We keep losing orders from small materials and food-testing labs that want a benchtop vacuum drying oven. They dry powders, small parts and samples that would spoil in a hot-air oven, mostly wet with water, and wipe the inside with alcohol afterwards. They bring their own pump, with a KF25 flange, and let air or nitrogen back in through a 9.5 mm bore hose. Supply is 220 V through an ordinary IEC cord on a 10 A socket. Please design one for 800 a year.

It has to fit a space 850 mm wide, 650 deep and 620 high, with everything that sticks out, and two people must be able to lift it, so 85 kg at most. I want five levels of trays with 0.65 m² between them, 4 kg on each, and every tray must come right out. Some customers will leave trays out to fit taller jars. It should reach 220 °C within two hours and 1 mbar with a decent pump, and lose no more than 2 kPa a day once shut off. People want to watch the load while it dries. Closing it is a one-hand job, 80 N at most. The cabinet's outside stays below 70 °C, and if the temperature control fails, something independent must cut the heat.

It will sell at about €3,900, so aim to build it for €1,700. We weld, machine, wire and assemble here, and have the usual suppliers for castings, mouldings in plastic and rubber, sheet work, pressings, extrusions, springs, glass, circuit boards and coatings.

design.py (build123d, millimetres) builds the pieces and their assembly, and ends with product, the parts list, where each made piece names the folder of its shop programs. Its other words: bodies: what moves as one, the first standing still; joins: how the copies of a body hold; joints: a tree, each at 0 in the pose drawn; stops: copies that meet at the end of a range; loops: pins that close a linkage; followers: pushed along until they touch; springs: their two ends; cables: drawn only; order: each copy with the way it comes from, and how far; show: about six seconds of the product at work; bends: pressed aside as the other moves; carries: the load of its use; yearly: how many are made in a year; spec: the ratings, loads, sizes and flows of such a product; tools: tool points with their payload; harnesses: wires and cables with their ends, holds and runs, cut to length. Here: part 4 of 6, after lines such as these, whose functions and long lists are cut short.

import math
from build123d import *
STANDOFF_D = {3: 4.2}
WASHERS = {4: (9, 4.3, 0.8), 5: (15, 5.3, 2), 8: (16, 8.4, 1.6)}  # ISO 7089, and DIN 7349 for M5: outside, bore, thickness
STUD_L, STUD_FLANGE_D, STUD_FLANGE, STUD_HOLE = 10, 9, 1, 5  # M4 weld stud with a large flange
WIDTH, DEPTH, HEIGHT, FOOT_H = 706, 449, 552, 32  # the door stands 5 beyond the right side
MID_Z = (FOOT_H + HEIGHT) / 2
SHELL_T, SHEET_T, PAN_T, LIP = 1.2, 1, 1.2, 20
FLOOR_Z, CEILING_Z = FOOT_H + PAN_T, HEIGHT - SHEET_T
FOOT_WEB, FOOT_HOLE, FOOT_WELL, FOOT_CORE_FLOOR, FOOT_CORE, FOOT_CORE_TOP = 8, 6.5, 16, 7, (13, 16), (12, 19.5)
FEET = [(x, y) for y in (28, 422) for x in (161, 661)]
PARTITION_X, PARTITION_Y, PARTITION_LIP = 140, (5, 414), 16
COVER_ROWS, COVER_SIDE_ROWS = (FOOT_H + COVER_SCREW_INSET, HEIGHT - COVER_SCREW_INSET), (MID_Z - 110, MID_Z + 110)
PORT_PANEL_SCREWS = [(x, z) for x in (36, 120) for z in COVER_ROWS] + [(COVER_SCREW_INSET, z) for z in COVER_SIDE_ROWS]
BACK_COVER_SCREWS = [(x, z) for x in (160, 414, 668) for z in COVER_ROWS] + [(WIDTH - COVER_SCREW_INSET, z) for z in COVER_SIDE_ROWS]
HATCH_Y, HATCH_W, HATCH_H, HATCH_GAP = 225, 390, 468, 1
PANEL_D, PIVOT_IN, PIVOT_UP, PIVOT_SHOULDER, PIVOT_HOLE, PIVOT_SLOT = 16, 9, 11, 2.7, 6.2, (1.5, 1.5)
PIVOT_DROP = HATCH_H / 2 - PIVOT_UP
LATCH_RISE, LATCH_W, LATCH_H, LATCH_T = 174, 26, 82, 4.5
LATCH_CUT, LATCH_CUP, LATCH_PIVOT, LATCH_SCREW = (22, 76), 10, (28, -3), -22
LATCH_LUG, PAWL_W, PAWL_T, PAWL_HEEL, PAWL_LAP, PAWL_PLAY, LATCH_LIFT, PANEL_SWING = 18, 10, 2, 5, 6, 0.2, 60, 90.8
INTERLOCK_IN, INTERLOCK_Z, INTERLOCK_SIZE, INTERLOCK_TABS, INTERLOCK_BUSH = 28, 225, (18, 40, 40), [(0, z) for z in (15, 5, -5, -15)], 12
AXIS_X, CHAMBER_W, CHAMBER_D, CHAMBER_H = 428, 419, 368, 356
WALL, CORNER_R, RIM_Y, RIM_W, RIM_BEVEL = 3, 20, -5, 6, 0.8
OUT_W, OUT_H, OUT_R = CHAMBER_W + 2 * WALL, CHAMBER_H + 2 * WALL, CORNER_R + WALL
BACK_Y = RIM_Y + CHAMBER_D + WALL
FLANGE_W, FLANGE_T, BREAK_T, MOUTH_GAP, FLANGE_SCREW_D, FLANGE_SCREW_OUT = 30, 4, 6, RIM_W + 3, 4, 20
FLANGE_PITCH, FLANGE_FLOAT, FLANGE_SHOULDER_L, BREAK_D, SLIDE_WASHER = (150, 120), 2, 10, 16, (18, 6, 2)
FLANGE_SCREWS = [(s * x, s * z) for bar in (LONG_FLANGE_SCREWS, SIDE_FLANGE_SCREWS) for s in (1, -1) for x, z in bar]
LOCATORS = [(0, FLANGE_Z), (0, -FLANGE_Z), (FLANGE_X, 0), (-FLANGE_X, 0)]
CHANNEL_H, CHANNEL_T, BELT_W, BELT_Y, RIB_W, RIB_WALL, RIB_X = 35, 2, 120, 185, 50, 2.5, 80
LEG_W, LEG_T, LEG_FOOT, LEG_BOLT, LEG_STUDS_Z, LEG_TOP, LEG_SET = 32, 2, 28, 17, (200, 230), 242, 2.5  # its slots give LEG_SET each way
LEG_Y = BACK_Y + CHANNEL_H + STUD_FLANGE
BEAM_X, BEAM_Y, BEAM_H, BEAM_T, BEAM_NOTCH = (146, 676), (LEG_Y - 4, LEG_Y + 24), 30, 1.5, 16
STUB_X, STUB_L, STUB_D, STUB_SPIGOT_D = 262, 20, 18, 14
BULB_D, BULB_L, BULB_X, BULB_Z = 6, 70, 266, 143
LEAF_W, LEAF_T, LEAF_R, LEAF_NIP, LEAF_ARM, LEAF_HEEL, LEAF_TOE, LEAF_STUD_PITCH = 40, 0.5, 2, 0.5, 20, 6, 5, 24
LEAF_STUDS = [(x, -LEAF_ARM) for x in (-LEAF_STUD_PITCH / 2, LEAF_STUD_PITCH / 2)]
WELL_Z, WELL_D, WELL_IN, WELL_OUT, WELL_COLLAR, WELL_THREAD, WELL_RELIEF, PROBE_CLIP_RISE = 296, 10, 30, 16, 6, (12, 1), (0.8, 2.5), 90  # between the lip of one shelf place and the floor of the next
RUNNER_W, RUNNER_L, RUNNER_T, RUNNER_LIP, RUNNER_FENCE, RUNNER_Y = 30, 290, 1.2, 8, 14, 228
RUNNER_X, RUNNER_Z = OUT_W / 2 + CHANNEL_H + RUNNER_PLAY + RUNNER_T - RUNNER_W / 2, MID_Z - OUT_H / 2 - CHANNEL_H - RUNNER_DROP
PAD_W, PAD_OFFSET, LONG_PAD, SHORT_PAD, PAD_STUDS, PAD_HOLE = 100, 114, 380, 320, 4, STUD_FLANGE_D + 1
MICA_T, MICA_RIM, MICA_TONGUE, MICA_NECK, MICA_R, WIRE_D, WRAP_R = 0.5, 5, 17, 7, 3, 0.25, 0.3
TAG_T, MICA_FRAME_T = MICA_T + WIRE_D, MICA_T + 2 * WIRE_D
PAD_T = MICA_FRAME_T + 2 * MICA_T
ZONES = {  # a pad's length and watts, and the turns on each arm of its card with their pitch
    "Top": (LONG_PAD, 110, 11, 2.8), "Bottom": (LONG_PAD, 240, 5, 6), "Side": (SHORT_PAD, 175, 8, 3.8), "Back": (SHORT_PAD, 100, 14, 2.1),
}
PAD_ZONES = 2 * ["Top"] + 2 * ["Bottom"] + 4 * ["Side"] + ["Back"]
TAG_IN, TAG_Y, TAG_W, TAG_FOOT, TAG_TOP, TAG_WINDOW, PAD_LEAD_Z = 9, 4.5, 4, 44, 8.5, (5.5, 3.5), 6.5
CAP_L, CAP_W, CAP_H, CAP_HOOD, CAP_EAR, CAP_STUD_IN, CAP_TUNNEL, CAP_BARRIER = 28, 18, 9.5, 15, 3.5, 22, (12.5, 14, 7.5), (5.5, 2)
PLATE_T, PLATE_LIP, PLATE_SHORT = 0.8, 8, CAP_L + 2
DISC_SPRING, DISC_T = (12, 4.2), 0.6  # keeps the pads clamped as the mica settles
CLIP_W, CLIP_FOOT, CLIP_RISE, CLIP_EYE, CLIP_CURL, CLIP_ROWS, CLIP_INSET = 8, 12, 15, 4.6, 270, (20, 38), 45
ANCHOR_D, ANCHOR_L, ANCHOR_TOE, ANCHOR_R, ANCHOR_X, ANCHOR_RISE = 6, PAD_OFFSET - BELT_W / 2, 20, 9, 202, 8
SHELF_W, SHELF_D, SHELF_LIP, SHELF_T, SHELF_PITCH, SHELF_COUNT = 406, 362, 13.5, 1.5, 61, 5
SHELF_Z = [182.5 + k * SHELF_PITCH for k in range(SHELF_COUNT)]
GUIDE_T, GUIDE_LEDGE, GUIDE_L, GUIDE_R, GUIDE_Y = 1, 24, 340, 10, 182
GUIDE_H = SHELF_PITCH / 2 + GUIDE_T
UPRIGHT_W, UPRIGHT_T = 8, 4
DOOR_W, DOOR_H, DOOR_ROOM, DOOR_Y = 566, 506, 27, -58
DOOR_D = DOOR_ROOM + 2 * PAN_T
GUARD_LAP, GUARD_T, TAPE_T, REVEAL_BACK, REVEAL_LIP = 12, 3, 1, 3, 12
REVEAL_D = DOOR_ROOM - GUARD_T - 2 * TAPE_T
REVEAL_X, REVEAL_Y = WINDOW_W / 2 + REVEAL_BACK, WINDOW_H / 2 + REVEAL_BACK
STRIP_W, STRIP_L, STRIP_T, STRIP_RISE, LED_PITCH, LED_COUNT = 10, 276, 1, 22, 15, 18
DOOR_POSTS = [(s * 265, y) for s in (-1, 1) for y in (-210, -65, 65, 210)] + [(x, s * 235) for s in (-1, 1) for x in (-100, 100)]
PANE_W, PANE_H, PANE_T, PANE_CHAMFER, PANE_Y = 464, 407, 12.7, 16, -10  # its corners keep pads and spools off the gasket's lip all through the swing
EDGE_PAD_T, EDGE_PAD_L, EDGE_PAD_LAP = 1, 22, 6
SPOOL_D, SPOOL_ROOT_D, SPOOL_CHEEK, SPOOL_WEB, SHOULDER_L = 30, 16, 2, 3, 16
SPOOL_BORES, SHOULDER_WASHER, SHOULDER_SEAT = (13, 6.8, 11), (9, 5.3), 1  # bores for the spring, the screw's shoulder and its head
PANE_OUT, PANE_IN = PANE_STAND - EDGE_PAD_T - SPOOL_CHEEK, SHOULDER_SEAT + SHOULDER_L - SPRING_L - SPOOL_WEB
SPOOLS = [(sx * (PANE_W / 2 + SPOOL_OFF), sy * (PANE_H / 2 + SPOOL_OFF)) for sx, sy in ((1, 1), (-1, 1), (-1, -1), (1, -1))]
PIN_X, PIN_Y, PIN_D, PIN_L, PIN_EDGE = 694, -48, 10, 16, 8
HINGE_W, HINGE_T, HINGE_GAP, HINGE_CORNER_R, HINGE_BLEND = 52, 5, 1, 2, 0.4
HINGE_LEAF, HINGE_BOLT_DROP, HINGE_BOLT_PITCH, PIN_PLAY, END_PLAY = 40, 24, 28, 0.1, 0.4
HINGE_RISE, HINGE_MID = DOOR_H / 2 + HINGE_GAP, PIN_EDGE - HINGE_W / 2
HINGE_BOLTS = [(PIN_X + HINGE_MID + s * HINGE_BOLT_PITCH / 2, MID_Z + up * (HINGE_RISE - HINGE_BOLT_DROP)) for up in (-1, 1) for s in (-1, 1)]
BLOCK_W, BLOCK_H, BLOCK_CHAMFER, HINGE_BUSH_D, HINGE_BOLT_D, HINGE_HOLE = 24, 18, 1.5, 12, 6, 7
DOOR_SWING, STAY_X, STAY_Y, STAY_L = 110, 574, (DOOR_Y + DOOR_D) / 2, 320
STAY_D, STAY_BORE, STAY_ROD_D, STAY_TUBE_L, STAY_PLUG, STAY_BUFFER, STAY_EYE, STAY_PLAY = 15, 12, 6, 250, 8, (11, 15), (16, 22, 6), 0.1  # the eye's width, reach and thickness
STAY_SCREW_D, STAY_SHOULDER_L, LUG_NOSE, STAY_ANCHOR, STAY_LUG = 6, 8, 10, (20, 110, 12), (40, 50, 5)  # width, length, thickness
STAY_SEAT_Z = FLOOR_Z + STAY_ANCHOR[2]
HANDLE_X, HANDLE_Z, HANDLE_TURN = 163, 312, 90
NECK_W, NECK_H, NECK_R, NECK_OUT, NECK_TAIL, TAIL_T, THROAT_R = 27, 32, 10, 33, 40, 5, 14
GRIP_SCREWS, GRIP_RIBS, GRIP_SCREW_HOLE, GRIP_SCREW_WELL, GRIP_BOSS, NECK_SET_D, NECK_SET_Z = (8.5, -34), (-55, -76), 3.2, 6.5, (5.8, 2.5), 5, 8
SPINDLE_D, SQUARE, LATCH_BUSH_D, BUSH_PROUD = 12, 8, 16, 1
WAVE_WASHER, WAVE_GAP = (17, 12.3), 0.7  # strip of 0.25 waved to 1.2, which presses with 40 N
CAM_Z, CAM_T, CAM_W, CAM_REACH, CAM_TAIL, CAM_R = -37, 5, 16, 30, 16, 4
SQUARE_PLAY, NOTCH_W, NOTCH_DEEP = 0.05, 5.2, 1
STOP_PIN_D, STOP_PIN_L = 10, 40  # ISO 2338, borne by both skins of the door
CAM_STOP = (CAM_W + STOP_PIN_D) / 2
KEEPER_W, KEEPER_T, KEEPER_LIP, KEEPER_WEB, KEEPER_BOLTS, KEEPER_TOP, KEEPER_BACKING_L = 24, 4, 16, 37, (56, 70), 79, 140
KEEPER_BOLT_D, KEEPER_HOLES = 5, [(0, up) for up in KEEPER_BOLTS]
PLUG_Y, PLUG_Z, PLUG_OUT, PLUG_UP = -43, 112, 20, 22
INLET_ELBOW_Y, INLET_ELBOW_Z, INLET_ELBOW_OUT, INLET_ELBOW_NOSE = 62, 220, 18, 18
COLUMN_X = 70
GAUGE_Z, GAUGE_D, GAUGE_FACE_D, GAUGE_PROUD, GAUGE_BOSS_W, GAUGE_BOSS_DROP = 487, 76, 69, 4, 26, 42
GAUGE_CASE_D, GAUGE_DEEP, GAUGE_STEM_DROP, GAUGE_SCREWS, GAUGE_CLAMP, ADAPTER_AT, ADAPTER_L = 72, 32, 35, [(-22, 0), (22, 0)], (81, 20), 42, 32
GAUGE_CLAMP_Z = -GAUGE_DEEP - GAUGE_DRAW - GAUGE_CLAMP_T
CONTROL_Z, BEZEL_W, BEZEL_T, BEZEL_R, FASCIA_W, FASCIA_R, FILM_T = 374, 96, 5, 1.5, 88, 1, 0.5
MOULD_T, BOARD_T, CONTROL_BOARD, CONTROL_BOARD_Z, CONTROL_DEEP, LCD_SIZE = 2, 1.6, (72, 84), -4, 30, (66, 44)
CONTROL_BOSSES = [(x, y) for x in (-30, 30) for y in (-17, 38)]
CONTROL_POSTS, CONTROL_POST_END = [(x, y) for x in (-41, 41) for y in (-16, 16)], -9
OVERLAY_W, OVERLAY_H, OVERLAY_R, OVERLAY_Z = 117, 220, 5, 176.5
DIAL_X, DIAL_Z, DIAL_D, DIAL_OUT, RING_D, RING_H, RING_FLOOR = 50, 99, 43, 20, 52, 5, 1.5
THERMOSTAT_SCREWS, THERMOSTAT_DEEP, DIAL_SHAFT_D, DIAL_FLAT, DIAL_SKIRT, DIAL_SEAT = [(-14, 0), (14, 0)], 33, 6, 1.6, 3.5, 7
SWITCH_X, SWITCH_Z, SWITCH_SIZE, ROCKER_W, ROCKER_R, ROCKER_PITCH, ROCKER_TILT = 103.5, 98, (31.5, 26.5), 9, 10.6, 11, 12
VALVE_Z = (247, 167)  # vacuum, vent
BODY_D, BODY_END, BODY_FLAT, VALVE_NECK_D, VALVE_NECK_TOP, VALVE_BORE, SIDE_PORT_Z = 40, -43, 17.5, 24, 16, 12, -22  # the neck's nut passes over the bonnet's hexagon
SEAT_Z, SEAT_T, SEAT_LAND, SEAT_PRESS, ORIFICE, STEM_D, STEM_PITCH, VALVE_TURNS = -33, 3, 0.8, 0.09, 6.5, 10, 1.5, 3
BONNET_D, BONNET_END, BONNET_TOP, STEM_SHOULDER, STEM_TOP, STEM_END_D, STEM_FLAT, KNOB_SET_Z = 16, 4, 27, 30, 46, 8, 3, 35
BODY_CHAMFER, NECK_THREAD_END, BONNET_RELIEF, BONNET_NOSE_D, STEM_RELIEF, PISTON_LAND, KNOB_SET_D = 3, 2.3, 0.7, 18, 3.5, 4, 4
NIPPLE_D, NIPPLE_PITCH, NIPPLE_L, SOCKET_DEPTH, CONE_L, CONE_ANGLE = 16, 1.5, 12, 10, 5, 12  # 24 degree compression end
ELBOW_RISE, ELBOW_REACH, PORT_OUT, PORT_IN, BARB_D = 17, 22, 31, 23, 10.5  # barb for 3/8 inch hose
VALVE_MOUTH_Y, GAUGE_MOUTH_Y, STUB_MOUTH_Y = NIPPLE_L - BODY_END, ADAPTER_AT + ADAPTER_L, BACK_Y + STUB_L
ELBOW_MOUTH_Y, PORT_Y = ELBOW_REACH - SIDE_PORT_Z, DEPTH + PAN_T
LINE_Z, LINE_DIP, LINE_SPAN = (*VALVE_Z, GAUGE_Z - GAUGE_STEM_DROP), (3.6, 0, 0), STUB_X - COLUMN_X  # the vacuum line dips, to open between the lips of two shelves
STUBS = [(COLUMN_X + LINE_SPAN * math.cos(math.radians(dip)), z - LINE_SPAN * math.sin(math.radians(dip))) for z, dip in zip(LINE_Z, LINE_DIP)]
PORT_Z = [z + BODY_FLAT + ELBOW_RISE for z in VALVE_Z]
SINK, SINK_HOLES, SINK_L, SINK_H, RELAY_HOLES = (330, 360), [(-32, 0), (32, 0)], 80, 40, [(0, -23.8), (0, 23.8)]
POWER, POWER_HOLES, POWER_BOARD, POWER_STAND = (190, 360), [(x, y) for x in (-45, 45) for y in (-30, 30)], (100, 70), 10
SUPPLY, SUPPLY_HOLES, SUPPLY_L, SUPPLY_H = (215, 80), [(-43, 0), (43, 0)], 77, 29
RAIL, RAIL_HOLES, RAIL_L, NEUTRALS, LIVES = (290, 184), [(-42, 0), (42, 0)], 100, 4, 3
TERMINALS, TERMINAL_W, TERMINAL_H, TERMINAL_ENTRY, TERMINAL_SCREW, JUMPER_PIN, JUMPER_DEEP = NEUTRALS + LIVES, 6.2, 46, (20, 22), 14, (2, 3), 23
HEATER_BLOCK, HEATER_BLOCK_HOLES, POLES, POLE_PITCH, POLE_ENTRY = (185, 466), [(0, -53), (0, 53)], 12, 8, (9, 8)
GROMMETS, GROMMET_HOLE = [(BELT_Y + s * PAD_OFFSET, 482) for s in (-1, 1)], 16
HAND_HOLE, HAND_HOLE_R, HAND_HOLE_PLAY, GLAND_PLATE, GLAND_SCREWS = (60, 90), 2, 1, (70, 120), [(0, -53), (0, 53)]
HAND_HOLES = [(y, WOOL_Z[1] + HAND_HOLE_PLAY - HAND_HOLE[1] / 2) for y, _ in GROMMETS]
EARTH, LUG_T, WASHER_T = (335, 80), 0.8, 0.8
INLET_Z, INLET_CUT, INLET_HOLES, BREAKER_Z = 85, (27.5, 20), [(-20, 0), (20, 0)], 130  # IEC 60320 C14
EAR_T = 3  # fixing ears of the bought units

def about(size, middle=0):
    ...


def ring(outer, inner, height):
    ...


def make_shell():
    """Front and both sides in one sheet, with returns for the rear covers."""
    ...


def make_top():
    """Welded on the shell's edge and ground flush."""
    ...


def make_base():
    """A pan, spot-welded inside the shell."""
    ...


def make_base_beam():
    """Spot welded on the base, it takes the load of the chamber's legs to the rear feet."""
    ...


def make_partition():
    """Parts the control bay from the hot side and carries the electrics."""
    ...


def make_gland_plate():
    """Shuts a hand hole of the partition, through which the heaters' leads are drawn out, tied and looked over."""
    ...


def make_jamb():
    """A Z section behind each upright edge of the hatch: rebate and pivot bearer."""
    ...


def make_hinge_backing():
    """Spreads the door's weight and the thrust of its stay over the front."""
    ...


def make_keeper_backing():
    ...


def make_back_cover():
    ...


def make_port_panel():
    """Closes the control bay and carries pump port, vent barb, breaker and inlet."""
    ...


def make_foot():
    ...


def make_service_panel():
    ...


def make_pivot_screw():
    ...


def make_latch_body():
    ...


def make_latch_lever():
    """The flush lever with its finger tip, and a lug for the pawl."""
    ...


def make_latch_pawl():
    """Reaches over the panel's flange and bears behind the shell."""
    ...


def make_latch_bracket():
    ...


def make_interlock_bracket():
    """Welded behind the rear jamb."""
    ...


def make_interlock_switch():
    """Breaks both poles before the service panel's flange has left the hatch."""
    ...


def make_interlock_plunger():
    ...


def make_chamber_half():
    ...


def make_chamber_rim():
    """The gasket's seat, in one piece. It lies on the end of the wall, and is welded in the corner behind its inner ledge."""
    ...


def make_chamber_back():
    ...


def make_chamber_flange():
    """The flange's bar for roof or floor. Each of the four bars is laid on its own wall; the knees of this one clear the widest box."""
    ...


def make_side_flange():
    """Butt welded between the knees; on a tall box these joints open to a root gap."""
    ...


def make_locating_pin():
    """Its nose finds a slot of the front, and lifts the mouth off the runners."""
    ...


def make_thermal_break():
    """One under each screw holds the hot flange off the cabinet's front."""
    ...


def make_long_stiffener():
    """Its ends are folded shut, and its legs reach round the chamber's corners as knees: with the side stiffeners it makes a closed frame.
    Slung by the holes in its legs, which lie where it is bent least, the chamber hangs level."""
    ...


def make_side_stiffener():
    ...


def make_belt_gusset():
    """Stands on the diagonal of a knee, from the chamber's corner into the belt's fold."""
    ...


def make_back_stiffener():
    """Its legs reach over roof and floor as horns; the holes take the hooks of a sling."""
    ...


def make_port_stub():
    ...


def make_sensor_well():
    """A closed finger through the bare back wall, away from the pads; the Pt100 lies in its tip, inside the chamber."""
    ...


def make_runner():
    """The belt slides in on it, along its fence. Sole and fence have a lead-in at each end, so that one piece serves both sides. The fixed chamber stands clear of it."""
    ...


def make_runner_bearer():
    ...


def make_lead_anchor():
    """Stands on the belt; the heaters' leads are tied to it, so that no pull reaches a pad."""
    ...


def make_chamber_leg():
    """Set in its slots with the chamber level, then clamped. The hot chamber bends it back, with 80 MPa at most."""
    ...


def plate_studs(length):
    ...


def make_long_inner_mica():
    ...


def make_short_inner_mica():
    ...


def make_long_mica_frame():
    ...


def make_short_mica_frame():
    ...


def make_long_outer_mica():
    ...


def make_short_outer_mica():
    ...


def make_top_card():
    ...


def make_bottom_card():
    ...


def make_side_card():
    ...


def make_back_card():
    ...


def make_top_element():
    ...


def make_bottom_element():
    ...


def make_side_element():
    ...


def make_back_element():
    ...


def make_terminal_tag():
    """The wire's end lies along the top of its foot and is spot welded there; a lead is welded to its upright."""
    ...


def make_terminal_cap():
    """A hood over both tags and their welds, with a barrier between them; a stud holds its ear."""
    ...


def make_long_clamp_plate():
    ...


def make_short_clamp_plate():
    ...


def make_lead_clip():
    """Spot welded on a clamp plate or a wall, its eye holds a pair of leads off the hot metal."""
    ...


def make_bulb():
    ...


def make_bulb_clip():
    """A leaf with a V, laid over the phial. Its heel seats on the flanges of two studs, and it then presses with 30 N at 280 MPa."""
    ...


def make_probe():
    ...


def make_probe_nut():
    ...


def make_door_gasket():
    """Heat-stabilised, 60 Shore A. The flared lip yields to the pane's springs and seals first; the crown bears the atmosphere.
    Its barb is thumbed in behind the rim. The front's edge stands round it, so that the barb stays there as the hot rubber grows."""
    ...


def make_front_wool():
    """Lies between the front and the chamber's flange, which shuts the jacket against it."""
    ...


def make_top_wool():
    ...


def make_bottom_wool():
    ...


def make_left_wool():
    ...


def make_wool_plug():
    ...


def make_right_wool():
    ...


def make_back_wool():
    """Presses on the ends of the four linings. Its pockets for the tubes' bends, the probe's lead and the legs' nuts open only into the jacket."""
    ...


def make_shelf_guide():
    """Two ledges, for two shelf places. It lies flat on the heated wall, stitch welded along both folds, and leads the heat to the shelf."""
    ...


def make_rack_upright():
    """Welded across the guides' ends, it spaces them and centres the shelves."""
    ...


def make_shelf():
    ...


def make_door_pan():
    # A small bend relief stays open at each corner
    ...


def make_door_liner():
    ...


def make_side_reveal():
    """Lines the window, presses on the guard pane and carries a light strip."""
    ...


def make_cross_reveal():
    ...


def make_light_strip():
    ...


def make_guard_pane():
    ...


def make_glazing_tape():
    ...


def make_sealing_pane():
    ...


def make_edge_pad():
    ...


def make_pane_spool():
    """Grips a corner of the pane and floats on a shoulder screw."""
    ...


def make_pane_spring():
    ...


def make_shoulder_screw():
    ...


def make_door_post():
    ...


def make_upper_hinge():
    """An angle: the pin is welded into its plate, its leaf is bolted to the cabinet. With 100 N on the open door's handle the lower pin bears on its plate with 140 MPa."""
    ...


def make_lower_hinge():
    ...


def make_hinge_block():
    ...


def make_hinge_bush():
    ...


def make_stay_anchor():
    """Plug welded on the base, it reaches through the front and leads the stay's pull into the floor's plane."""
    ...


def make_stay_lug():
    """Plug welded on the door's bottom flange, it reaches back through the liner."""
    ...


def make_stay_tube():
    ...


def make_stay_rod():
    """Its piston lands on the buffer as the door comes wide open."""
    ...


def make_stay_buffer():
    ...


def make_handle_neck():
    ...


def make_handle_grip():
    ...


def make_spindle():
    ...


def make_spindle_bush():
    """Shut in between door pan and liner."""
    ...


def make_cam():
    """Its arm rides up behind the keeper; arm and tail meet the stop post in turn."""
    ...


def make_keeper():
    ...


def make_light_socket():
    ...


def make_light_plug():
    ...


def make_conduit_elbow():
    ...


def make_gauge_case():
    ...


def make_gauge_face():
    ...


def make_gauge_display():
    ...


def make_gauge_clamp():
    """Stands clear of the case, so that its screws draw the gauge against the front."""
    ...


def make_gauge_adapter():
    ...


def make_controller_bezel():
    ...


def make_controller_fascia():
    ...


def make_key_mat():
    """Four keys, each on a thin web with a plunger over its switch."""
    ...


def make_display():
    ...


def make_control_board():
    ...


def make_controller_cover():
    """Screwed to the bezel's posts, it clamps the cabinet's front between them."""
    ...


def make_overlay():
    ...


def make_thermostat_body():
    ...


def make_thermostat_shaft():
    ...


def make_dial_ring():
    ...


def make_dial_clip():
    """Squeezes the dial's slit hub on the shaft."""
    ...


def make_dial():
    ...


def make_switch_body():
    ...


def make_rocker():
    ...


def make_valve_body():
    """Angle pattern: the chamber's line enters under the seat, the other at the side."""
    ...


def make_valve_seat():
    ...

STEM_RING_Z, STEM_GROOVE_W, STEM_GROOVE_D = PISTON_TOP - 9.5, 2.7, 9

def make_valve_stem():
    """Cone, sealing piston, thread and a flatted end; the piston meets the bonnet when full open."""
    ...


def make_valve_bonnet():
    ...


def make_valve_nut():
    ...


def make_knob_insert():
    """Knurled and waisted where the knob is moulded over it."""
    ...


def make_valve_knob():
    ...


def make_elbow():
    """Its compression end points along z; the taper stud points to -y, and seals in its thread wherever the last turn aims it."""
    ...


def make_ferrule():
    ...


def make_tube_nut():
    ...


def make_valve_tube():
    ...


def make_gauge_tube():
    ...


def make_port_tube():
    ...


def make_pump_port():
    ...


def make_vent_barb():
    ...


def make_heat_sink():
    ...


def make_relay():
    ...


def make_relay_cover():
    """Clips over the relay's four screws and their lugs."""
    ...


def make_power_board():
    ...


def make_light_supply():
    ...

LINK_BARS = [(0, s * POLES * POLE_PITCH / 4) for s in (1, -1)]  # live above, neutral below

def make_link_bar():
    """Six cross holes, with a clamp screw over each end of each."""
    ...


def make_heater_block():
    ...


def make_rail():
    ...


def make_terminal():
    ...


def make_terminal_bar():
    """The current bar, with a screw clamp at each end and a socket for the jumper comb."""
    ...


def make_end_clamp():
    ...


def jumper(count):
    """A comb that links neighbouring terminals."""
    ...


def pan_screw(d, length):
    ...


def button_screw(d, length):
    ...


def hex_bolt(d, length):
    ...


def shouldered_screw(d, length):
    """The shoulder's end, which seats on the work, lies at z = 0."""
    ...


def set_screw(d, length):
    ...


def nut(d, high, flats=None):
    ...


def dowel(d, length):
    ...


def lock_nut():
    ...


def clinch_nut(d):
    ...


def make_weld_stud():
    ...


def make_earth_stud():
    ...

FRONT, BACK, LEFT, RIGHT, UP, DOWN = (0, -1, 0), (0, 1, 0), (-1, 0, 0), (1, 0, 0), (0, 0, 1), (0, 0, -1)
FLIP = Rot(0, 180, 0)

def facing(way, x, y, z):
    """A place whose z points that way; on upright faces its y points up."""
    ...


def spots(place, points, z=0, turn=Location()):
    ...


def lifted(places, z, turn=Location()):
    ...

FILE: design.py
def on_partition(middle):
    return facing(LEFT, PARTITION_X, *middle)


FEET_AT = [Pos(x, y, 0) for x, y in FEET]
COVER_NUTS_AT = [facing(FRONT, x, DEPTH - {COVER_ROWS[0]: PAN_T, COVER_ROWS[1]: SHEET_T}.get(z, SHELL_T), z) for x, z in PORT_PANEL_SCREWS + BACK_COVER_SCREWS]
COVER_SCREWS_AT = [facing(BACK, x, PORT_Y, z) for x, z in PORT_PANEL_SCREWS] + [facing(BACK, x, DEPTH + SHEET_T + WASHER_T * (z in COVER_SIDE_ROWS), z) for x, z in BACK_COVER_SCREWS]
JAMBS_AT = [Pos(0, HATCH_Y, MID_Z) * Rot(a, 0, 0) * Pos(0, -HATCH_W / 2, 0) for a in (0, 180)]
PIVOTS_AT = [facing(way, PIVOT_IN, HATCH_Y - way[1] * HATCH_W / 2, MID_Z - PIVOT_DROP) for way in (BACK, FRONT)]
PANEL_AT = facing(LEFT, 0, HATCH_Y, MID_Z)
LATCH_AT = PANEL_AT * Pos(0, LATCH_RISE, 0)
INTERLOCK_AT = facing(LEFT, PANEL_D + SHEET_T + PAN_T, HATCH_Y + HATCH_W / 2 - INTERLOCK_IN, INTERLOCK_Z)

WALLS = [Pos(AXIS_X, 0, MID_Z) * Rot(0, a, 0) * Pos(0, 0, size / 2) for a, size in ((0, OUT_H), (180, OUT_H), (-90, OUT_W), (90, OUT_W))]  # top, bottom, left, right
PADS_AT = [wall * Pos(0, BELT_Y + s * PAD_OFFSET, 0) * Rot(0, 0, a) for wall, a in zip(WALLS, (0, 180, 180, 0)) for s in (-1, 1)] + [facing(BACK, AXIS_X, BACK_Y, MID_Z) * Rot(0, 0, -90)]
PAD_LENGTHS = [ZONES[zone][0] for zone in PAD_ZONES]
WIRES_AT, PAD_ENDS_AT = lifted(PADS_AT, MICA_T), [pad * Pos(-length / 2, 0, 0) for pad, length in zip(PADS_AT, PAD_LENGTHS)]
CARDS_AT = lifted(WIRES_AT, WIRE_D)
TAGS_AT = [end * Pos(TAG_IN, 0, MICA_T) * Rot(0, 0, a) for end in PAD_ENDS_AT for a in (0, 180)]
CAP_STUDS_AT = [end * Pos(CAP_STUD_IN, 0, 0) for end in PAD_ENDS_AT]
CLIP_SPOTS = [(pad, s * (PAD_LENGTHS[pad] / 2 - CLIP_INSET), CLIP_ROWS[0]) for pad in (0, 1, 4, 5) for s in (1, 0, -1)] + [(1, x, CLIP_ROWS[1]) for x in (-60, CLIP_INSET - LONG_PAD / 2)]
CLIPS_AT = [PADS_AT[pad] * Pos(x, y, PAD_T + PLATE_T) for pad, x, y in CLIP_SPOTS]
PAD_STUDS_AT = [stud for pad, length in zip(PADS_AT, PAD_LENGTHS) for stud in spots(pad, plate_studs(length))]
BULB_AT = facing(BACK, BULB_X, BACK_Y, BULB_Z)  # the limit's phial lies on bare wall just over the floor, where it runs a little ahead of the shelves
WELL_AT, PROBE_AT = (facing(BACK, STUB_X, BACK_Y + out, WELL_Z) for out in (0, WELL_OUT))
PROBE_CLIP_AT = WELL_AT * Pos(0, PROBE_CLIP_RISE, 0) * Rot(0, 0, 90)
GUSSETS_AT = [Pos(AXIS_X + sx * (OUT_W / 2 - OUT_R), BELT_Y, MID_Z + sz * (OUT_H / 2 - OUT_R)) * Location(Plane((0, 0, 0), BACK, (sz, 0, -sx))) * Pos(0, OUT_R, 0) for sz in (1, -1) for sx in (-1, 1)]
ANCHORS_AT = [Location(Plane((ANCHOR_X, BELT_Y + way[1] * BELT_W / 2, GROMMETS[0][1] + ANCHOR_RISE), LEFT, way)) for way in (FRONT, BACK)]
RUNNERS_AT = [Pos(AXIS_X, RUNNER_Y, RUNNER_Z) * Rot(0, 0, a) * Pos(RUNNER_X, 0, 0) for a in (180, 0)]
LEGS_AT = [Pos(AXIS_X + s * RIB_X, LEG_Y, FLOOR_Z + BEAM_T) for s in (-1, 1)]
LEG_STUDS_AT = [facing(BACK, AXIS_X + s * RIB_X, BACK_Y + CHANNEL_H, z) for s in (-1, 1) for z in LEG_STUDS_Z]
RACK_WALLS = [(RIGHT, AXIS_X - CHAMBER_W / 2), (LEFT, AXIS_X + CHAMBER_W / 2)]
GUIDES_AT = [facing(way, x, GUIDE_Y, z - GUIDE_H / 2) for way, x in RACK_WALLS for z in SHELF_Z]
MOUTH_AT = facing(FRONT, AXIS_X, 0, MID_Z)
FLANGE_AT = MOUTH_AT * Pos(0, 0, -SHELL_T - BREAK_T)
FLANGE_BARS_AT = [FLANGE_AT * Pos(0, 0, -FLANGE_T) * Rot(0, 0, a) for a in (0, 180)]
GLANDS_AT = [on_partition(hole) for hole in HAND_HOLES]
GLAND_FIXES = [fix for plate in GLANDS_AT for fix in spots(plate, GLAND_SCREWS)]

DOOR_AT = facing(FRONT, AXIS_X, DOOR_Y, MID_Z)
REVEAL_MID_Y = DOOR_Y + DOOR_D - PAN_T - REVEAL_D / 2
REVEALS_AT = [facing(way, AXIS_X - way[0] * REVEAL_X, REVEAL_MID_Y, MID_Z - way[2] * REVEAL_Y) for way in (RIGHT, LEFT, UP, DOWN)]
PANE_AT = facing(FRONT, AXIS_X, PANE_Y, MID_Z)
EDGE_PADS_AT = [PANE_AT * Pos(x, y, 0) * Rot(0, 0, 45 + 90 * k) * Pos(-SPOOL_ROOT_D / 2 - EDGE_PAD_T, 0, 0) for k, (x, y) in enumerate(SPOOLS)]
SPOOLS_AT = spots(DOOR_AT, SPOOLS, -DOOR_D, FLIP)
PINS_AT = [facing(way, PIN_X, PIN_Y, MID_Z + way[2] * DOOR_H / 2) for way in (DOWN, UP)]
STAY_SEATS_AT = [Pos(x, STAY_Y, STAY_SEAT_Z) for x in (STAY_X, STAY_X - STAY_L)]  # on the cabinet, on the door
STAY_AT = STAY_SEATS_AT[0] * Pos(0, 0, WASHERS[8][2] + STAY_EYE[2] / 2) * Rot(0, 0, 180)
HANDLE_AT, KEEPER_AT = facing(FRONT, HANDLE_X, DOOR_Y, HANDLE_Z), facing(FRONT, HANDLE_X, 0, HANDLE_Z)
GRIP_HOLES = [(0, y) for y in GRIP_SCREWS]
PLUG_AT, CONDUIT_AT = facing(RIGHT, AXIS_X + DOOR_W / 2, PLUG_Y, PLUG_Z), facing(RIGHT, WIDTH, INLET_ELBOW_Y, INLET_ELBOW_Z)

GAUGE_AT, CONTROL_AT = facing(FRONT, COLUMN_X, 0, GAUGE_Z), facing(FRONT, COLUMN_X, 0, CONTROL_Z)
DIAL_AT, SWITCH_AT = facing(FRONT, DIAL_X, 0, DIAL_Z), facing(FRONT, SWITCH_X, -FILM_T, SWITCH_Z)
VALVES_AT = [facing(FRONT, COLUMN_X, 0, z) for z in VALVE_Z]
KNOBS_AT = lifted(VALVES_AT, STEM_SHOULDER)
INLET_AT, BREAKER_AT = facing(BACK, COLUMN_X, PORT_Y, INLET_Z), facing(BACK, COLUMN_X, PORT_Y, BREAKER_Z)
TUBES = ["Valve tube-1", "Valve tube-2", "Gauge tube-1", "Port tube-1", "Port tube-2"]
TUBE_ENDS_AT = [end for y, high, (x, z) in zip((VALVE_MOUTH_Y, VALVE_MOUTH_Y, GAUGE_MOUTH_Y), LINE_Z, STUBS) for end in (facing(BACK, COLUMN_X, y, high), facing(BACK, x, STUB_MOUTH_Y, z))]
TUBE_ENDS_AT += [end for z in PORT_Z for end in (facing(BACK, COLUMN_X, ELBOW_MOUTH_Y, z), facing(FRONT, COLUMN_X, PORT_Y - PORT_IN, z))]
SINK_FIXES, RAIL_FIXES, POWER_FIXES = spots(on_partition(SINK), SINK_HOLES), spots(on_partition(RAIL), RAIL_HOLES), spots(on_partition(POWER), POWER_HOLES)
SMALL_FIXES = spots(on_partition(SUPPLY), SUPPLY_HOLES) + spots(on_partition(HEATER_BLOCK), HEATER_BLOCK_HOLES)
FIRST_CLAMP_AT, *TERMINALS_AT, LAST_CLAMP_AT = spots(on_partition(RAIL), [(((TERMINALS + 1) / 2 - k) * TERMINAL_W, 0) for k in range(TERMINALS + 2)])  # front to rear
LEAD_X, LEAD_Y = WIDTH - SHELL_T, DEPTH - 13
LEAD_MOUNTS = [  # the light's lead runs along the right side and the base, behind the chamber's legs
    *(("Shell-1", facing(LEFT, LEAD_X, y, INLET_ELBOW_Z), BACK) for y in (130, 250, 370)), ("Shell-1", facing(LEFT, LEAD_X, LEAD_Y - 8, 130) * Rot(0, 0, 90), DOWN),
    *(("Base-1", facing(UP, AXIS_X - 110 * k, LEAD_Y, FLOOR_Z), LEFT) for k in range(-2, 3)), ("Base-1", facing(UP, PARTITION_X - 32, 375, FLOOR_Z) * Rot(0, 0, 90), FRONT),
]
BONDS = [  # welded earth studs and what carries them
    ("Chamber back-1", facing(BACK, 240, BACK_Y, 415)), ("Partition-1", on_partition((370, GROMMETS[1][1]))),
    ("Service panel-1", facing(RIGHT, SHEET_T, HATCH_Y, 90)), ("Base-1", facing(UP, COLUMN_X, 320, FLOOR_Z)),
    ("Port panel-1", facing(FRONT, 34, DEPTH, BREAKER_Z - 15)), ("Base-1", facing(UP, 40, 352, FLOOR_Z)),
]
BONDED, BONDS_AT = map(list, zip(*BONDS))
EARTHS_AT = [on_partition(EARTH), *lifted(BONDS_AT, STUD_FLANGE)]

if __name__ == "__main__":
    def each(places, piece):
        return [place * piece for place in places]

    stud, nut_m4, clinch_m3, clinch_m4, clinch_m5 = make_weld_stud(), nut(4, 3.2), clinch_nut(3), clinch_nut(4), clinch_nut(5)
    screw_m3, screw_m4, short_m4, nut_m12, nut_m16 = pan_screw(3, 8), pan_screw(4, 8), pan_screw(4, 6), nut(12, 6), nut(16, 8)
    lock_washer, disc, wave_m6 = ring(8, 4.3, WASHER_T), ring(*DISC_SPRING, DISC_T), ring(12, 6.4, 0.5)  # all drawn flat
    assembly = Compound(children=[
        Location() * make_shell(),  # Shell-1
        Location() * make_top(),  # Top-1
        Location() * make_base(),  # Base-1
        Location() * make_base_beam(),  # Base beam-1
        Location() * make_partition(),  # Partition-1
        *each(JAMBS_AT, make_jamb()),  # Jamb
        *each([facing(BACK, PIN_X + HINGE_MID, SHELL_T, z) for _, z in HINGE_BOLTS[::2]], make_hinge_backing()),  # Hinge backing
        Location() * make_back_cover(),  # Back cover-1
        Location() * make_port_panel(),  # Port panel-1
        *each(COVER_NUTS_AT, clinch_m4),  # Cover nut
        *each(COVER_SCREWS_AT, short_m4),  # Cover screw
        *each(lifted(COVER_SCREWS_AT[-2:], -WASHER_T), lock_washer),  # Cover lock washer
        *each(FEET_AT, make_foot()),  # Foot
        *each(lifted(FEET_AT, FLOOR_Z), clinch_nut(6)),  # Foot nut
        *each(lifted(FEET_AT, FOOT_H - FOOT_WEB, FLIP), ring(12, 6.4, 1.6)),  # Foot washer
        *each(lifted(FEET_AT, FOOT_H - FOOT_WEB - 1.6, FLIP), button_screw(6, 16)),  # Foot screw
        PANEL_AT * make_service_panel(),  # Service panel-1
        *each(PIVOTS_AT, make_pivot_screw()),  # Pivot screw
        *each(lifted(PIVOTS_AT, HATCH_GAP + SHEET_T + 0.1), wave_m6),  # Pivot wave washer
        *each(lifted(PIVOTS_AT, -SHEET_T, FLIP), nut(4, 3.5, 9)),  # Pivot nut
        LATCH_AT * make_latch_body(),  # Panel latch body-1
        LATCH_AT * make_latch_lever(),  # Panel latch lever-1
        LATCH_AT * make_latch_pawl(),  # Latch pawl-1
        LATCH_AT * Pos(0, LATCH_PIVOT[0], -LATCH_LUG - PAWL_T) * FLIP * screw_m4,  # Pawl screw-1
        LATCH_AT * Pos(0, LATCH_SCREW, 0) * make_latch_bracket(),  # Panel latch bracket-1
        LATCH_AT * Pos(0, LATCH_SCREW, -LATCH_CUP - PAN_T) * FLIP * short_m4,  # Panel latch screw-1
        INTERLOCK_AT * make_interlock_bracket(),  # Interlock bracket-1
        INTERLOCK_AT * make_interlock_switch(),  # Interlock switch-1
        INTERLOCK_AT * make_interlock_plunger(),  # Interlock plunger-1
        INTERLOCK_AT * Pos(0, 0, PAN_T) * nut_m12,  # Interlock nut-1
        *each([facing(BACK, AXIS_X, RIM_Y + WALL, MID_Z) * Rot(0, 0, a) for a in (0, 180)], make_chamber_half()),  # Chamber half
        facing(FRONT, AXIS_X, BACK_Y, MID_Z) * make_chamber_back(),  # Chamber back-1
        MOUTH_AT * Pos(0, 0, -RIM_Y - WALL) * make_chamber_rim(),  # Chamber rim-1
        *each(FLANGE_BARS_AT, make_chamber_flange()),  # Chamber flange
        *each(FLANGE_BARS_AT, make_side_flange()),  # Side flange
        *each(spots(FLANGE_AT, LOCATORS), make_locating_pin()),  # Locating pin
        *each(spots(FLANGE_AT, FLANGE_SCREWS), make_thermal_break()),  # Thermal break
        *each(spots(MOUTH_AT, FLANGE_SCREWS), ring(*SLIDE_WASHER)),  # Flange thrust washer
        *each(spots(MOUTH_AT, FLANGE_SCREWS, SLIDE_WASHER[2] + 0.15), wave_m6),  # Flange wave washer
        *each(spots(FLANGE_AT, FLANGE_SCREWS), shouldered_screw(FLANGE_SCREW_D, FLANGE_SHOULDER_L)),  # Flange screw
        *each([wall * Pos(0, BELT_Y, 0) for wall in WALLS[:2]], make_long_stiffener()),  # Long stiffener
        *each([wall * Pos(0, BELT_Y, 0) for wall in WALLS[2:]], make_side_stiffener()),  # Side stiffener
        *each(GUSSETS_AT, make_belt_gusset()),  # Belt gusset
        *each([facing(BACK, AXIS_X + s * RIB_X, BACK_Y, MID_Z) * Rot(0, 0, 90) for s in (-1, 1)], make_back_stiffener()),  # Back stiffener
        *each([facing(BACK, x, BACK_Y, z) for x, z in STUBS], make_port_stub()),  # Port stub
        WELL_AT * make_sensor_well(),  # Sensor well-1
        *each(ANCHORS_AT, make_lead_anchor()),  # Lead anchor
        *each(RUNNERS_AT, make_runner()),  # Runner
        *each(RUNNERS_AT, make_runner_bearer()),  # Runner bearer
        *each(LEGS_AT, make_chamber_leg()),  # Chamber leg
        *each(LEG_STUDS_AT, stud),  # Leg stud
        *each(lifted(LEG_STUDS_AT, STUD_FLANGE + LEG_T), ring(*WASHERS[4])),  # Leg washer
        *each(lifted(LEG_STUDS_AT, STUD_FLANGE + LEG_T + WASHERS[4][2]), nut_m4),  # Leg nut
        *each([leg * Pos(0, LEG_BOLT, LEG_T) for leg in LEGS_AT], ring(*WASHERS[5])),  # Leg bolt washer
        *each([leg * Pos(0, LEG_BOLT, LEG_T + WASHERS[5][2]) for leg in LEGS_AT], hex_bolt(5, 10)),  # Leg bolt
        *each([leg * Pos(0, LEG_BOLT, -BEAM_T - PAN_T) * FLIP for leg in LEGS_AT], clinch_m5),  # Base nut
        *each(PADS_AT[:4], make_long_inner_mica()),  # Long inner mica
        *each(PADS_AT[4:], make_short_inner_mica()),  # Short inner mica
        *each(WIRES_AT[:4], make_long_mica_frame()),  # Long mica frame
        *each(WIRES_AT[4:], make_short_mica_frame()),  # Short mica frame
        *each(CARDS_AT[:2], make_top_card()),  # Top mica card
        *each(CARDS_AT[2:4], make_bottom_card()),  # Bottom mica card
        *each(CARDS_AT[4:8], make_side_card()),  # Side mica card
        CARDS_AT[8] * make_back_card(),  # Back mica card-1
        *each(WIRES_AT[:2], make_top_element()),  # Top heater element
        *each(WIRES_AT[2:4], make_bottom_element()),  # Bottom heater element
        *each(WIRES_AT[4:8], make_side_element()),  # Side heater element
        WIRES_AT[8] * make_back_element(),  # Back heater element-1
        *each(TAGS_AT, make_terminal_tag()),  # Terminal tag
        *each(lifted(WIRES_AT[:4], MICA_FRAME_T), make_long_outer_mica()),  # Long outer mica
        *each(lifted(WIRES_AT[4:], MICA_FRAME_T), make_short_outer_mica()),  # Short outer mica
        *each(lifted(PAD_ENDS_AT, PAD_T), make_terminal_cap()),  # Terminal cap
        *each(CAP_STUDS_AT, stud),  # Cap stud
        *each(lifted(CAP_STUDS_AT, PAD_T + CAP_EAR), disc),  # Cap washer
        *each(lifted(CAP_STUDS_AT, PAD_T + CAP_EAR + DISC_T), nut_m4),  # Cap nut
        *each(lifted(PADS_AT[:4], PAD_T), make_long_clamp_plate()),  # Long clamp plate
        *each(lifted(PADS_AT[4:], PAD_T), make_short_clamp_plate()),  # Short clamp plate
        *each(PAD_STUDS_AT, stud),  # Plate stud
        *each(lifted(PAD_STUDS_AT, PAD_T + PLATE_T), disc),  # Plate washer
        *each(lifted(PAD_STUDS_AT, PAD_T + PLATE_T + DISC_T), nut_m4),  # Plate nut
        *each([*CLIPS_AT, PROBE_CLIP_AT], make_lead_clip()),  # Lead clip
        BULB_AT * make_bulb(),  # Sensing phial-1
        BULB_AT * make_bulb_clip(),  # Phial clip-1
        *each(spots(BULB_AT, LEAF_STUDS), stud),  # Phial stud
        *each(spots(BULB_AT, LEAF_STUDS, STUD_FLANGE + LEAF_T), nut_m4),  # Phial nut
        PROBE_AT * make_probe(),  # Temperature probe-1
        PROBE_AT * make_probe_nut(),  # Probe nut-1
        Location() * make_top_wool(),  # Top insulation-1
        Location() * make_bottom_wool(),  # Bottom insulation-1
        Location() * make_left_wool(),  # Left insulation-1
        Location() * make_right_wool(),  # Right insulation-1
        Location() * make_back_wool(),  # Back insulation-1
        Location() * make_front_wool(),  # Front insulation-1
        MOUTH_AT * make_door_gasket(),  # Door gasket-1
        *each(GUIDES_AT, make_shelf_guide()),  # Shelf guide
        *each([facing(way, x, y, MID_Z) for way, x in RACK_WALLS for y in about(GUIDE_L + UPRIGHT_W, GUIDE_Y)], make_rack_upright()),  # Rack upright
        *each([Pos(AXIS_X, SHELF_D / 2, z) for z in SHELF_Z], make_shelf()),  # Shelf
        DOOR_AT * make_door_pan(),  # Door pan-1
        DOOR_AT * Pos(0, 0, -DOOR_D) * make_door_liner(),  # Door liner-1
        *each(spots(DOOR_AT, DOOR_POSTS, -PAN_T, FLIP), make_door_post()),  # Door post
        *each(spots(DOOR_AT, DOOR_POSTS, -DOOR_D, FLIP), button_screw(4, 8)),  # Liner screw
        *each(REVEALS_AT[:2], make_side_reveal()),  # Side reveal
        *each(REVEALS_AT[2:], make_cross_reveal()),  # Cross reveal
        *each([reveal * Pos(0, STRIP_RISE, 0) for reveal in REVEALS_AT[:2]], make_light_strip()),  # Light strip
        *each([DOOR_AT * Pos(0, 0, -PAN_T - TAPE_T - z) for z in (0, GUARD_T + TAPE_T)], make_glazing_tape()),  # Glazing tape
        DOOR_AT * Pos(0, 0, -PAN_T - TAPE_T - GUARD_T) * make_guard_pane(),  # Guard pane-1
        PANE_AT * make_sealing_pane(),  # Sealing pane-1
        *each(EDGE_PADS_AT, make_edge_pad()),  # Edge pad

        *each(lifted(SPOOLS_AT, PANE_OUT), make_pane_spool()),  # Pane spool
        *each(SPOOLS_AT, make_pane_spring()),  # Pane spring
        *each(SPOOLS_AT, ring(*SHOULDER_WASHER, SHOULDER_SEAT)),  # Shoulder washer
        *each(lifted(SPOOLS_AT, SHOULDER_SEAT), make_shoulder_screw()),  # Shoulder screw
        *each(lifted(SPOOLS_AT, -PAN_T, FLIP), clinch_m5),  # Liner nut
        Pos(PIN_X, PIN_Y, MID_Z - HINGE_RISE) * make_lower_hinge(),  # Lower hinge-1
        Pos(PIN_X, PIN_Y, MID_Z + HINGE_RISE + END_PLAY) * make_upper_hinge(),  # Upper hinge-1
        *each([pin * Pos(0, 0, HINGE_GAP + play + HINGE_T - PIN_L) for pin, play in zip(PINS_AT, (0, END_PLAY))], dowel(PIN_D, PIN_L)),  # Hinge pin
        *each(PINS_AT, make_hinge_bush()),  # Hinge bush
        *each([Pos(PIN_X, PIN_Y, MID_Z + s * ((DOOR_H - BLOCK_H) / 2 - PAN_T)) for s in (-1, 1)], make_hinge_block()),  # Hinge block
        STAY_SEATS_AT[0] * make_stay_anchor(),  # Stay anchor-1
        STAY_SEATS_AT[1] * make_stay_lug(),  # Stay lug-1
        STAY_AT * make_stay_tube(),  # Door stay tube-1
        STAY_AT * make_stay_rod(),  # Door stay rod-1
        STAY_AT * make_stay_buffer(),  # Door stay buffer-1
        *each(STAY_SEATS_AT, ring(*WASHERS[8])),  # Stay washer
        *each(STAY_SEATS_AT, shouldered_screw(STAY_SCREW_D, STAY_SHOULDER_L)),  # Stay screw
        *each([facing(FRONT, x, -HINGE_T, z) for x, z in HINGE_BOLTS], hex_bolt(HINGE_BOLT_D, 12)),  # Hinge bolt
        HANDLE_AT * make_handle_neck(),  # Handle neck-1
        HANDLE_AT * Pos(0, 0, NECK_OUT) * make_handle_grip(),  # Handle grip-1
        *each(spots(HANDLE_AT, GRIP_HOLES, NECK_OUT - TAIL_T, FLIP), pan_screw(2.9, 13)),  # Grip screw
        facing(DOWN, HANDLE_X, DOOR_Y - NECK_SET_Z, HANDLE_Z - SQUARE / 2 + NOTCH_DEEP - 12) * set_screw(NECK_SET_D, 12),  # Handle set screw-1
        HANDLE_AT * make_spindle(),  # Handle spindle-1
        HANDLE_AT * make_spindle_bush(),  # Spindle bush-1
        HANDLE_AT * Pos(0, 0, -DOOR_D - BUSH_PROUD - WAVE_GAP + 0.1) * ring(*WAVE_WASHER, 0.5),  # Spindle wave washer-1
        HANDLE_AT * Pos(0, 0, CAM_Z) * make_cam(),  # Latch cam-1
        HANDLE_AT * Pos(0, 0, CAM_Z - CAM_T) * FLIP * lock_nut(),  # Cam nut-1
        HANDLE_AT * Pos(CAM_STOP, -CAM_STOP, -PAN_T) * FLIP * dowel(STOP_PIN_D, STOP_PIN_L),  # Cam stop-1
        KEEPER_AT * make_keeper(),  # Keeper-1
        *each(spots(KEEPER_AT, KEEPER_HOLES, KEEPER_T), hex_bolt(KEEPER_BOLT_D, 12)),  # Keeper bolt
        facing(BACK, HANDLE_X, SHELL_T, HANDLE_Z) * make_keeper_backing(),  # Keeper backing-1
        PLUG_AT * make_light_socket(),  # Light socket-1
        PLUG_AT * Pos(0, 0, -PAN_T) * FLIP * nut(16, 3, 19),  # Socket nut-1
        PLUG_AT * make_light_plug(),  # Light plug-1
        CONDUIT_AT * make_conduit_elbow(),  # Conduit elbow-1
        CONDUIT_AT * Pos(0, 0, -SHELL_T) * FLIP * nut_m12,  # Conduit nut-1
        GAUGE_AT * make_gauge_case(),  # Gauge case-1
        GAUGE_AT * make_gauge_face(),  # Gauge face-1
        GAUGE_AT * make_gauge_display(),  # Gauge display-1
        GAUGE_AT * make_gauge_clamp(),  # Gauge clamp-1
        *each(spots(GAUGE_AT, GAUGE_SCREWS, GAUGE_CLAMP_Z, FLIP), screw_m4),  # Gauge screw
        facing(BACK, COLUMN_X, ADAPTER_AT, LINE_Z[2]) * make_gauge_adapter(),  # Gauge adapter-1
        CONTROL_AT * make_controller_bezel(),  # Controller bezel-1
        CONTROL_AT * Pos(0, 0, BEZEL_T - FILM_T) * make_controller_fascia(),  # Controller fascia-1
        CONTROL_AT * make_key_mat(),  # Key mat-1
        CONTROL_AT * make_display(),  # Display-1
        CONTROL_AT * Pos(0, 0, CONTROL_BOARD_Z - BOARD_T) * make_control_board(),  # Control board-1
        *each(spots(CONTROL_AT, CONTROL_BOSSES, CONTROL_BOARD_Z - BOARD_T, FLIP), pan_screw(2.2, 6.5)),  # Control board screw
        CONTROL_AT * Pos(0, 0, -SHELL_T) * FLIP * make_controller_cover(),  # Controller cover-1
        *each(spots(CONTROL_AT, CONTROL_POSTS, CONTROL_POST_END - MOULD_T, FLIP), pan_screw(2.9, 9.5)),  # Controller screw
        facing(FRONT, COLUMN_X, 0, OVERLAY_Z) * make_overlay(),  # Overlay-1
        DIAL_AT * make_thermostat_body(),  # Thermostat body-1
        DIAL_AT * make_thermostat_shaft(),  # Thermostat shaft-1
        DIAL_AT * Pos(0, 0, FILM_T) * make_dial_ring(),  # Dial ring-1
        *each(spots(DIAL_AT, THERMOSTAT_SCREWS, FILM_T + RING_FLOOR), screw_m4),  # Thermostat screw
        DIAL_AT * make_dial(),  # Dial-1
        DIAL_AT * make_dial_clip(),  # Dial clip-1
        SWITCH_AT * make_switch_body(),  # Switch body-1
        *each(spots(SWITCH_AT, [(0, s * ROCKER_PITCH / 2) for s in (1, -1)], 0, Rot(0, -ROCKER_TILT, 0)), make_rocker()),  # Rocker
        *each(VALVES_AT, make_valve_body()),  # Valve body
        *each(lifted(VALVES_AT, SEAT_Z), make_valve_seat()),  # Valve seat
        *each(VALVES_AT, make_valve_stem()),  # Valve stem
        *each(lifted(VALVES_AT, STEM_RING_Z), Torus(5.5, 1)),  # Stem O-ring
        *each(VALVES_AT, make_valve_bonnet()),  # Valve bonnet
        *each(VALVES_AT, make_valve_nut()),  # Valve nut
        *each(KNOBS_AT, make_knob_insert()),  # Knob insert
        KNOBS_AT[0] * make_valve_knob(),  # Vacuum knob-1
        KNOBS_AT[1] * make_valve_knob(),  # Vent knob-1
        *each([facing(DOWN, COLUMN_X, -KNOB_SET_Z, z - STEM_FLAT - 5) for z in VALVE_Z], set_screw(KNOB_SET_D, 5)),  # Knob set screw
        *each([facing(BACK, COLUMN_X, -SIDE_PORT_Z, z) for z in PORT_Z], make_elbow()),  # Valve elbow
        *each([Pos(COLUMN_X, 0, z) * Rot(0, dip, 0) for z, dip in zip(VALVE_Z, LINE_DIP)], make_valve_tube()),  # Valve tube
        Pos(COLUMN_X, 0, LINE_Z[2]) * make_gauge_tube(),  # Gauge tube-1
        *each([facing(BACK, COLUMN_X, ELBOW_MOUTH_Y - SOCKET_DEPTH, z) for z in PORT_Z], make_port_tube()),  # Port tube
        *each(TUBE_ENDS_AT, make_ferrule()),  # Tube ferrule
        *each(TUBE_ENDS_AT, make_tube_nut()),  # Tube nut
        facing(BACK, COLUMN_X, PORT_Y, PORT_Z[0]) * make_pump_port(),  # Pump port-1
        facing(BACK, COLUMN_X, PORT_Y, PORT_Z[1]) * make_vent_barb(),  # Vent barb-1
        *each([facing(FRONT, COLUMN_X, DEPTH, z) for z in PORT_Z], nut_m16),  # Port nut
        on_partition(SINK) * make_heat_sink(),  # Heat sink-1
        on_partition(SINK) * Pos(0, 0, SINK_H) * make_relay(),  # Solid state relay-1
        on_partition(SINK) * Pos(0, 0, SINK_H) * make_relay_cover(),  # Relay cover-1
        *each(spots(on_partition(SINK), RELAY_HOLES, SINK_H + EAR_T), screw_m4),  # Relay screw
        on_partition(RAIL) * make_rail(),  # Terminal rail-1
        *each(TERMINALS_AT, make_terminal()),  # Terminal
        *each(TERMINALS_AT, make_terminal_bar()),  # Terminal bar
        *each([FIRST_CLAMP_AT, LAST_CLAMP_AT], make_end_clamp()),  # End clamp
        on_partition(RAIL) * Pos(NEUTRALS * TERMINAL_W / 2, 0, TERMINAL_H) * jumper(LIVES),  # Live jumper-1
        on_partition(RAIL) * Pos(-LIVES * TERMINAL_W / 2, 0, TERMINAL_H) * jumper(NEUTRALS),  # Neutral jumper-1
        *each(lifted(SINK_FIXES, EAR_T) + lifted(RAIL_FIXES, SHEET_T), screw_m4),  # Bay screw
        *each(lifted(SINK_FIXES + RAIL_FIXES, -SHEET_T, FLIP), clinch_m4),  # Bay nut
        on_partition(POWER) * Pos(0, 0, POWER_STAND - SHEET_T) * make_power_board(),  # Power board-1
        *each(lifted(POWER_FIXES, -SHEET_T), ring(STANDOFF_D[3], 3, POWER_STAND)),  # Board standoff
        on_partition(SUPPLY) * make_light_supply(),  # Light supply-1
        on_partition(HEATER_BLOCK) * make_heater_block(),  # Porcelain terminal block-1
        *each(spots(on_partition(HEATER_BLOCK), LINK_BARS), make_link_bar()),  # Terminal link bar
        *each(lifted(SMALL_FIXES, EAR_T) + lifted(POWER_FIXES, POWER_STAND - SHEET_T + BOARD_T), screw_m3),  # Small bay screw
        *each(lifted(SMALL_FIXES, -SHEET_T, FLIP), clinch_m3),  # Small bay nut
        on_partition(EARTH) * Pos(0, 0, -SHEET_T) * make_earth_stud(),  # Earth stud-1
        BONDS_AT[0] * stud,  # Chamber earth stud-1
        *each(BONDS_AT[1:], stud),  # Earth bonding stud
        *each(lifted(EARTHS_AT, LUG_T), lock_washer),  # Earth lock washer
        *each(lifted(EARTHS_AT, LUG_T + WASHER_T), nut_m4),  # Earth nut
        *each(GLANDS_AT, make_gland_plate()),  # Gland plate
        *each(GLANDS_AT, make_wool_plug()),  # Hand hole insulation
        *each(lifted(GLAND_FIXES, -SHEET_T, FLIP), clinch_m4),  # Gland plate nut
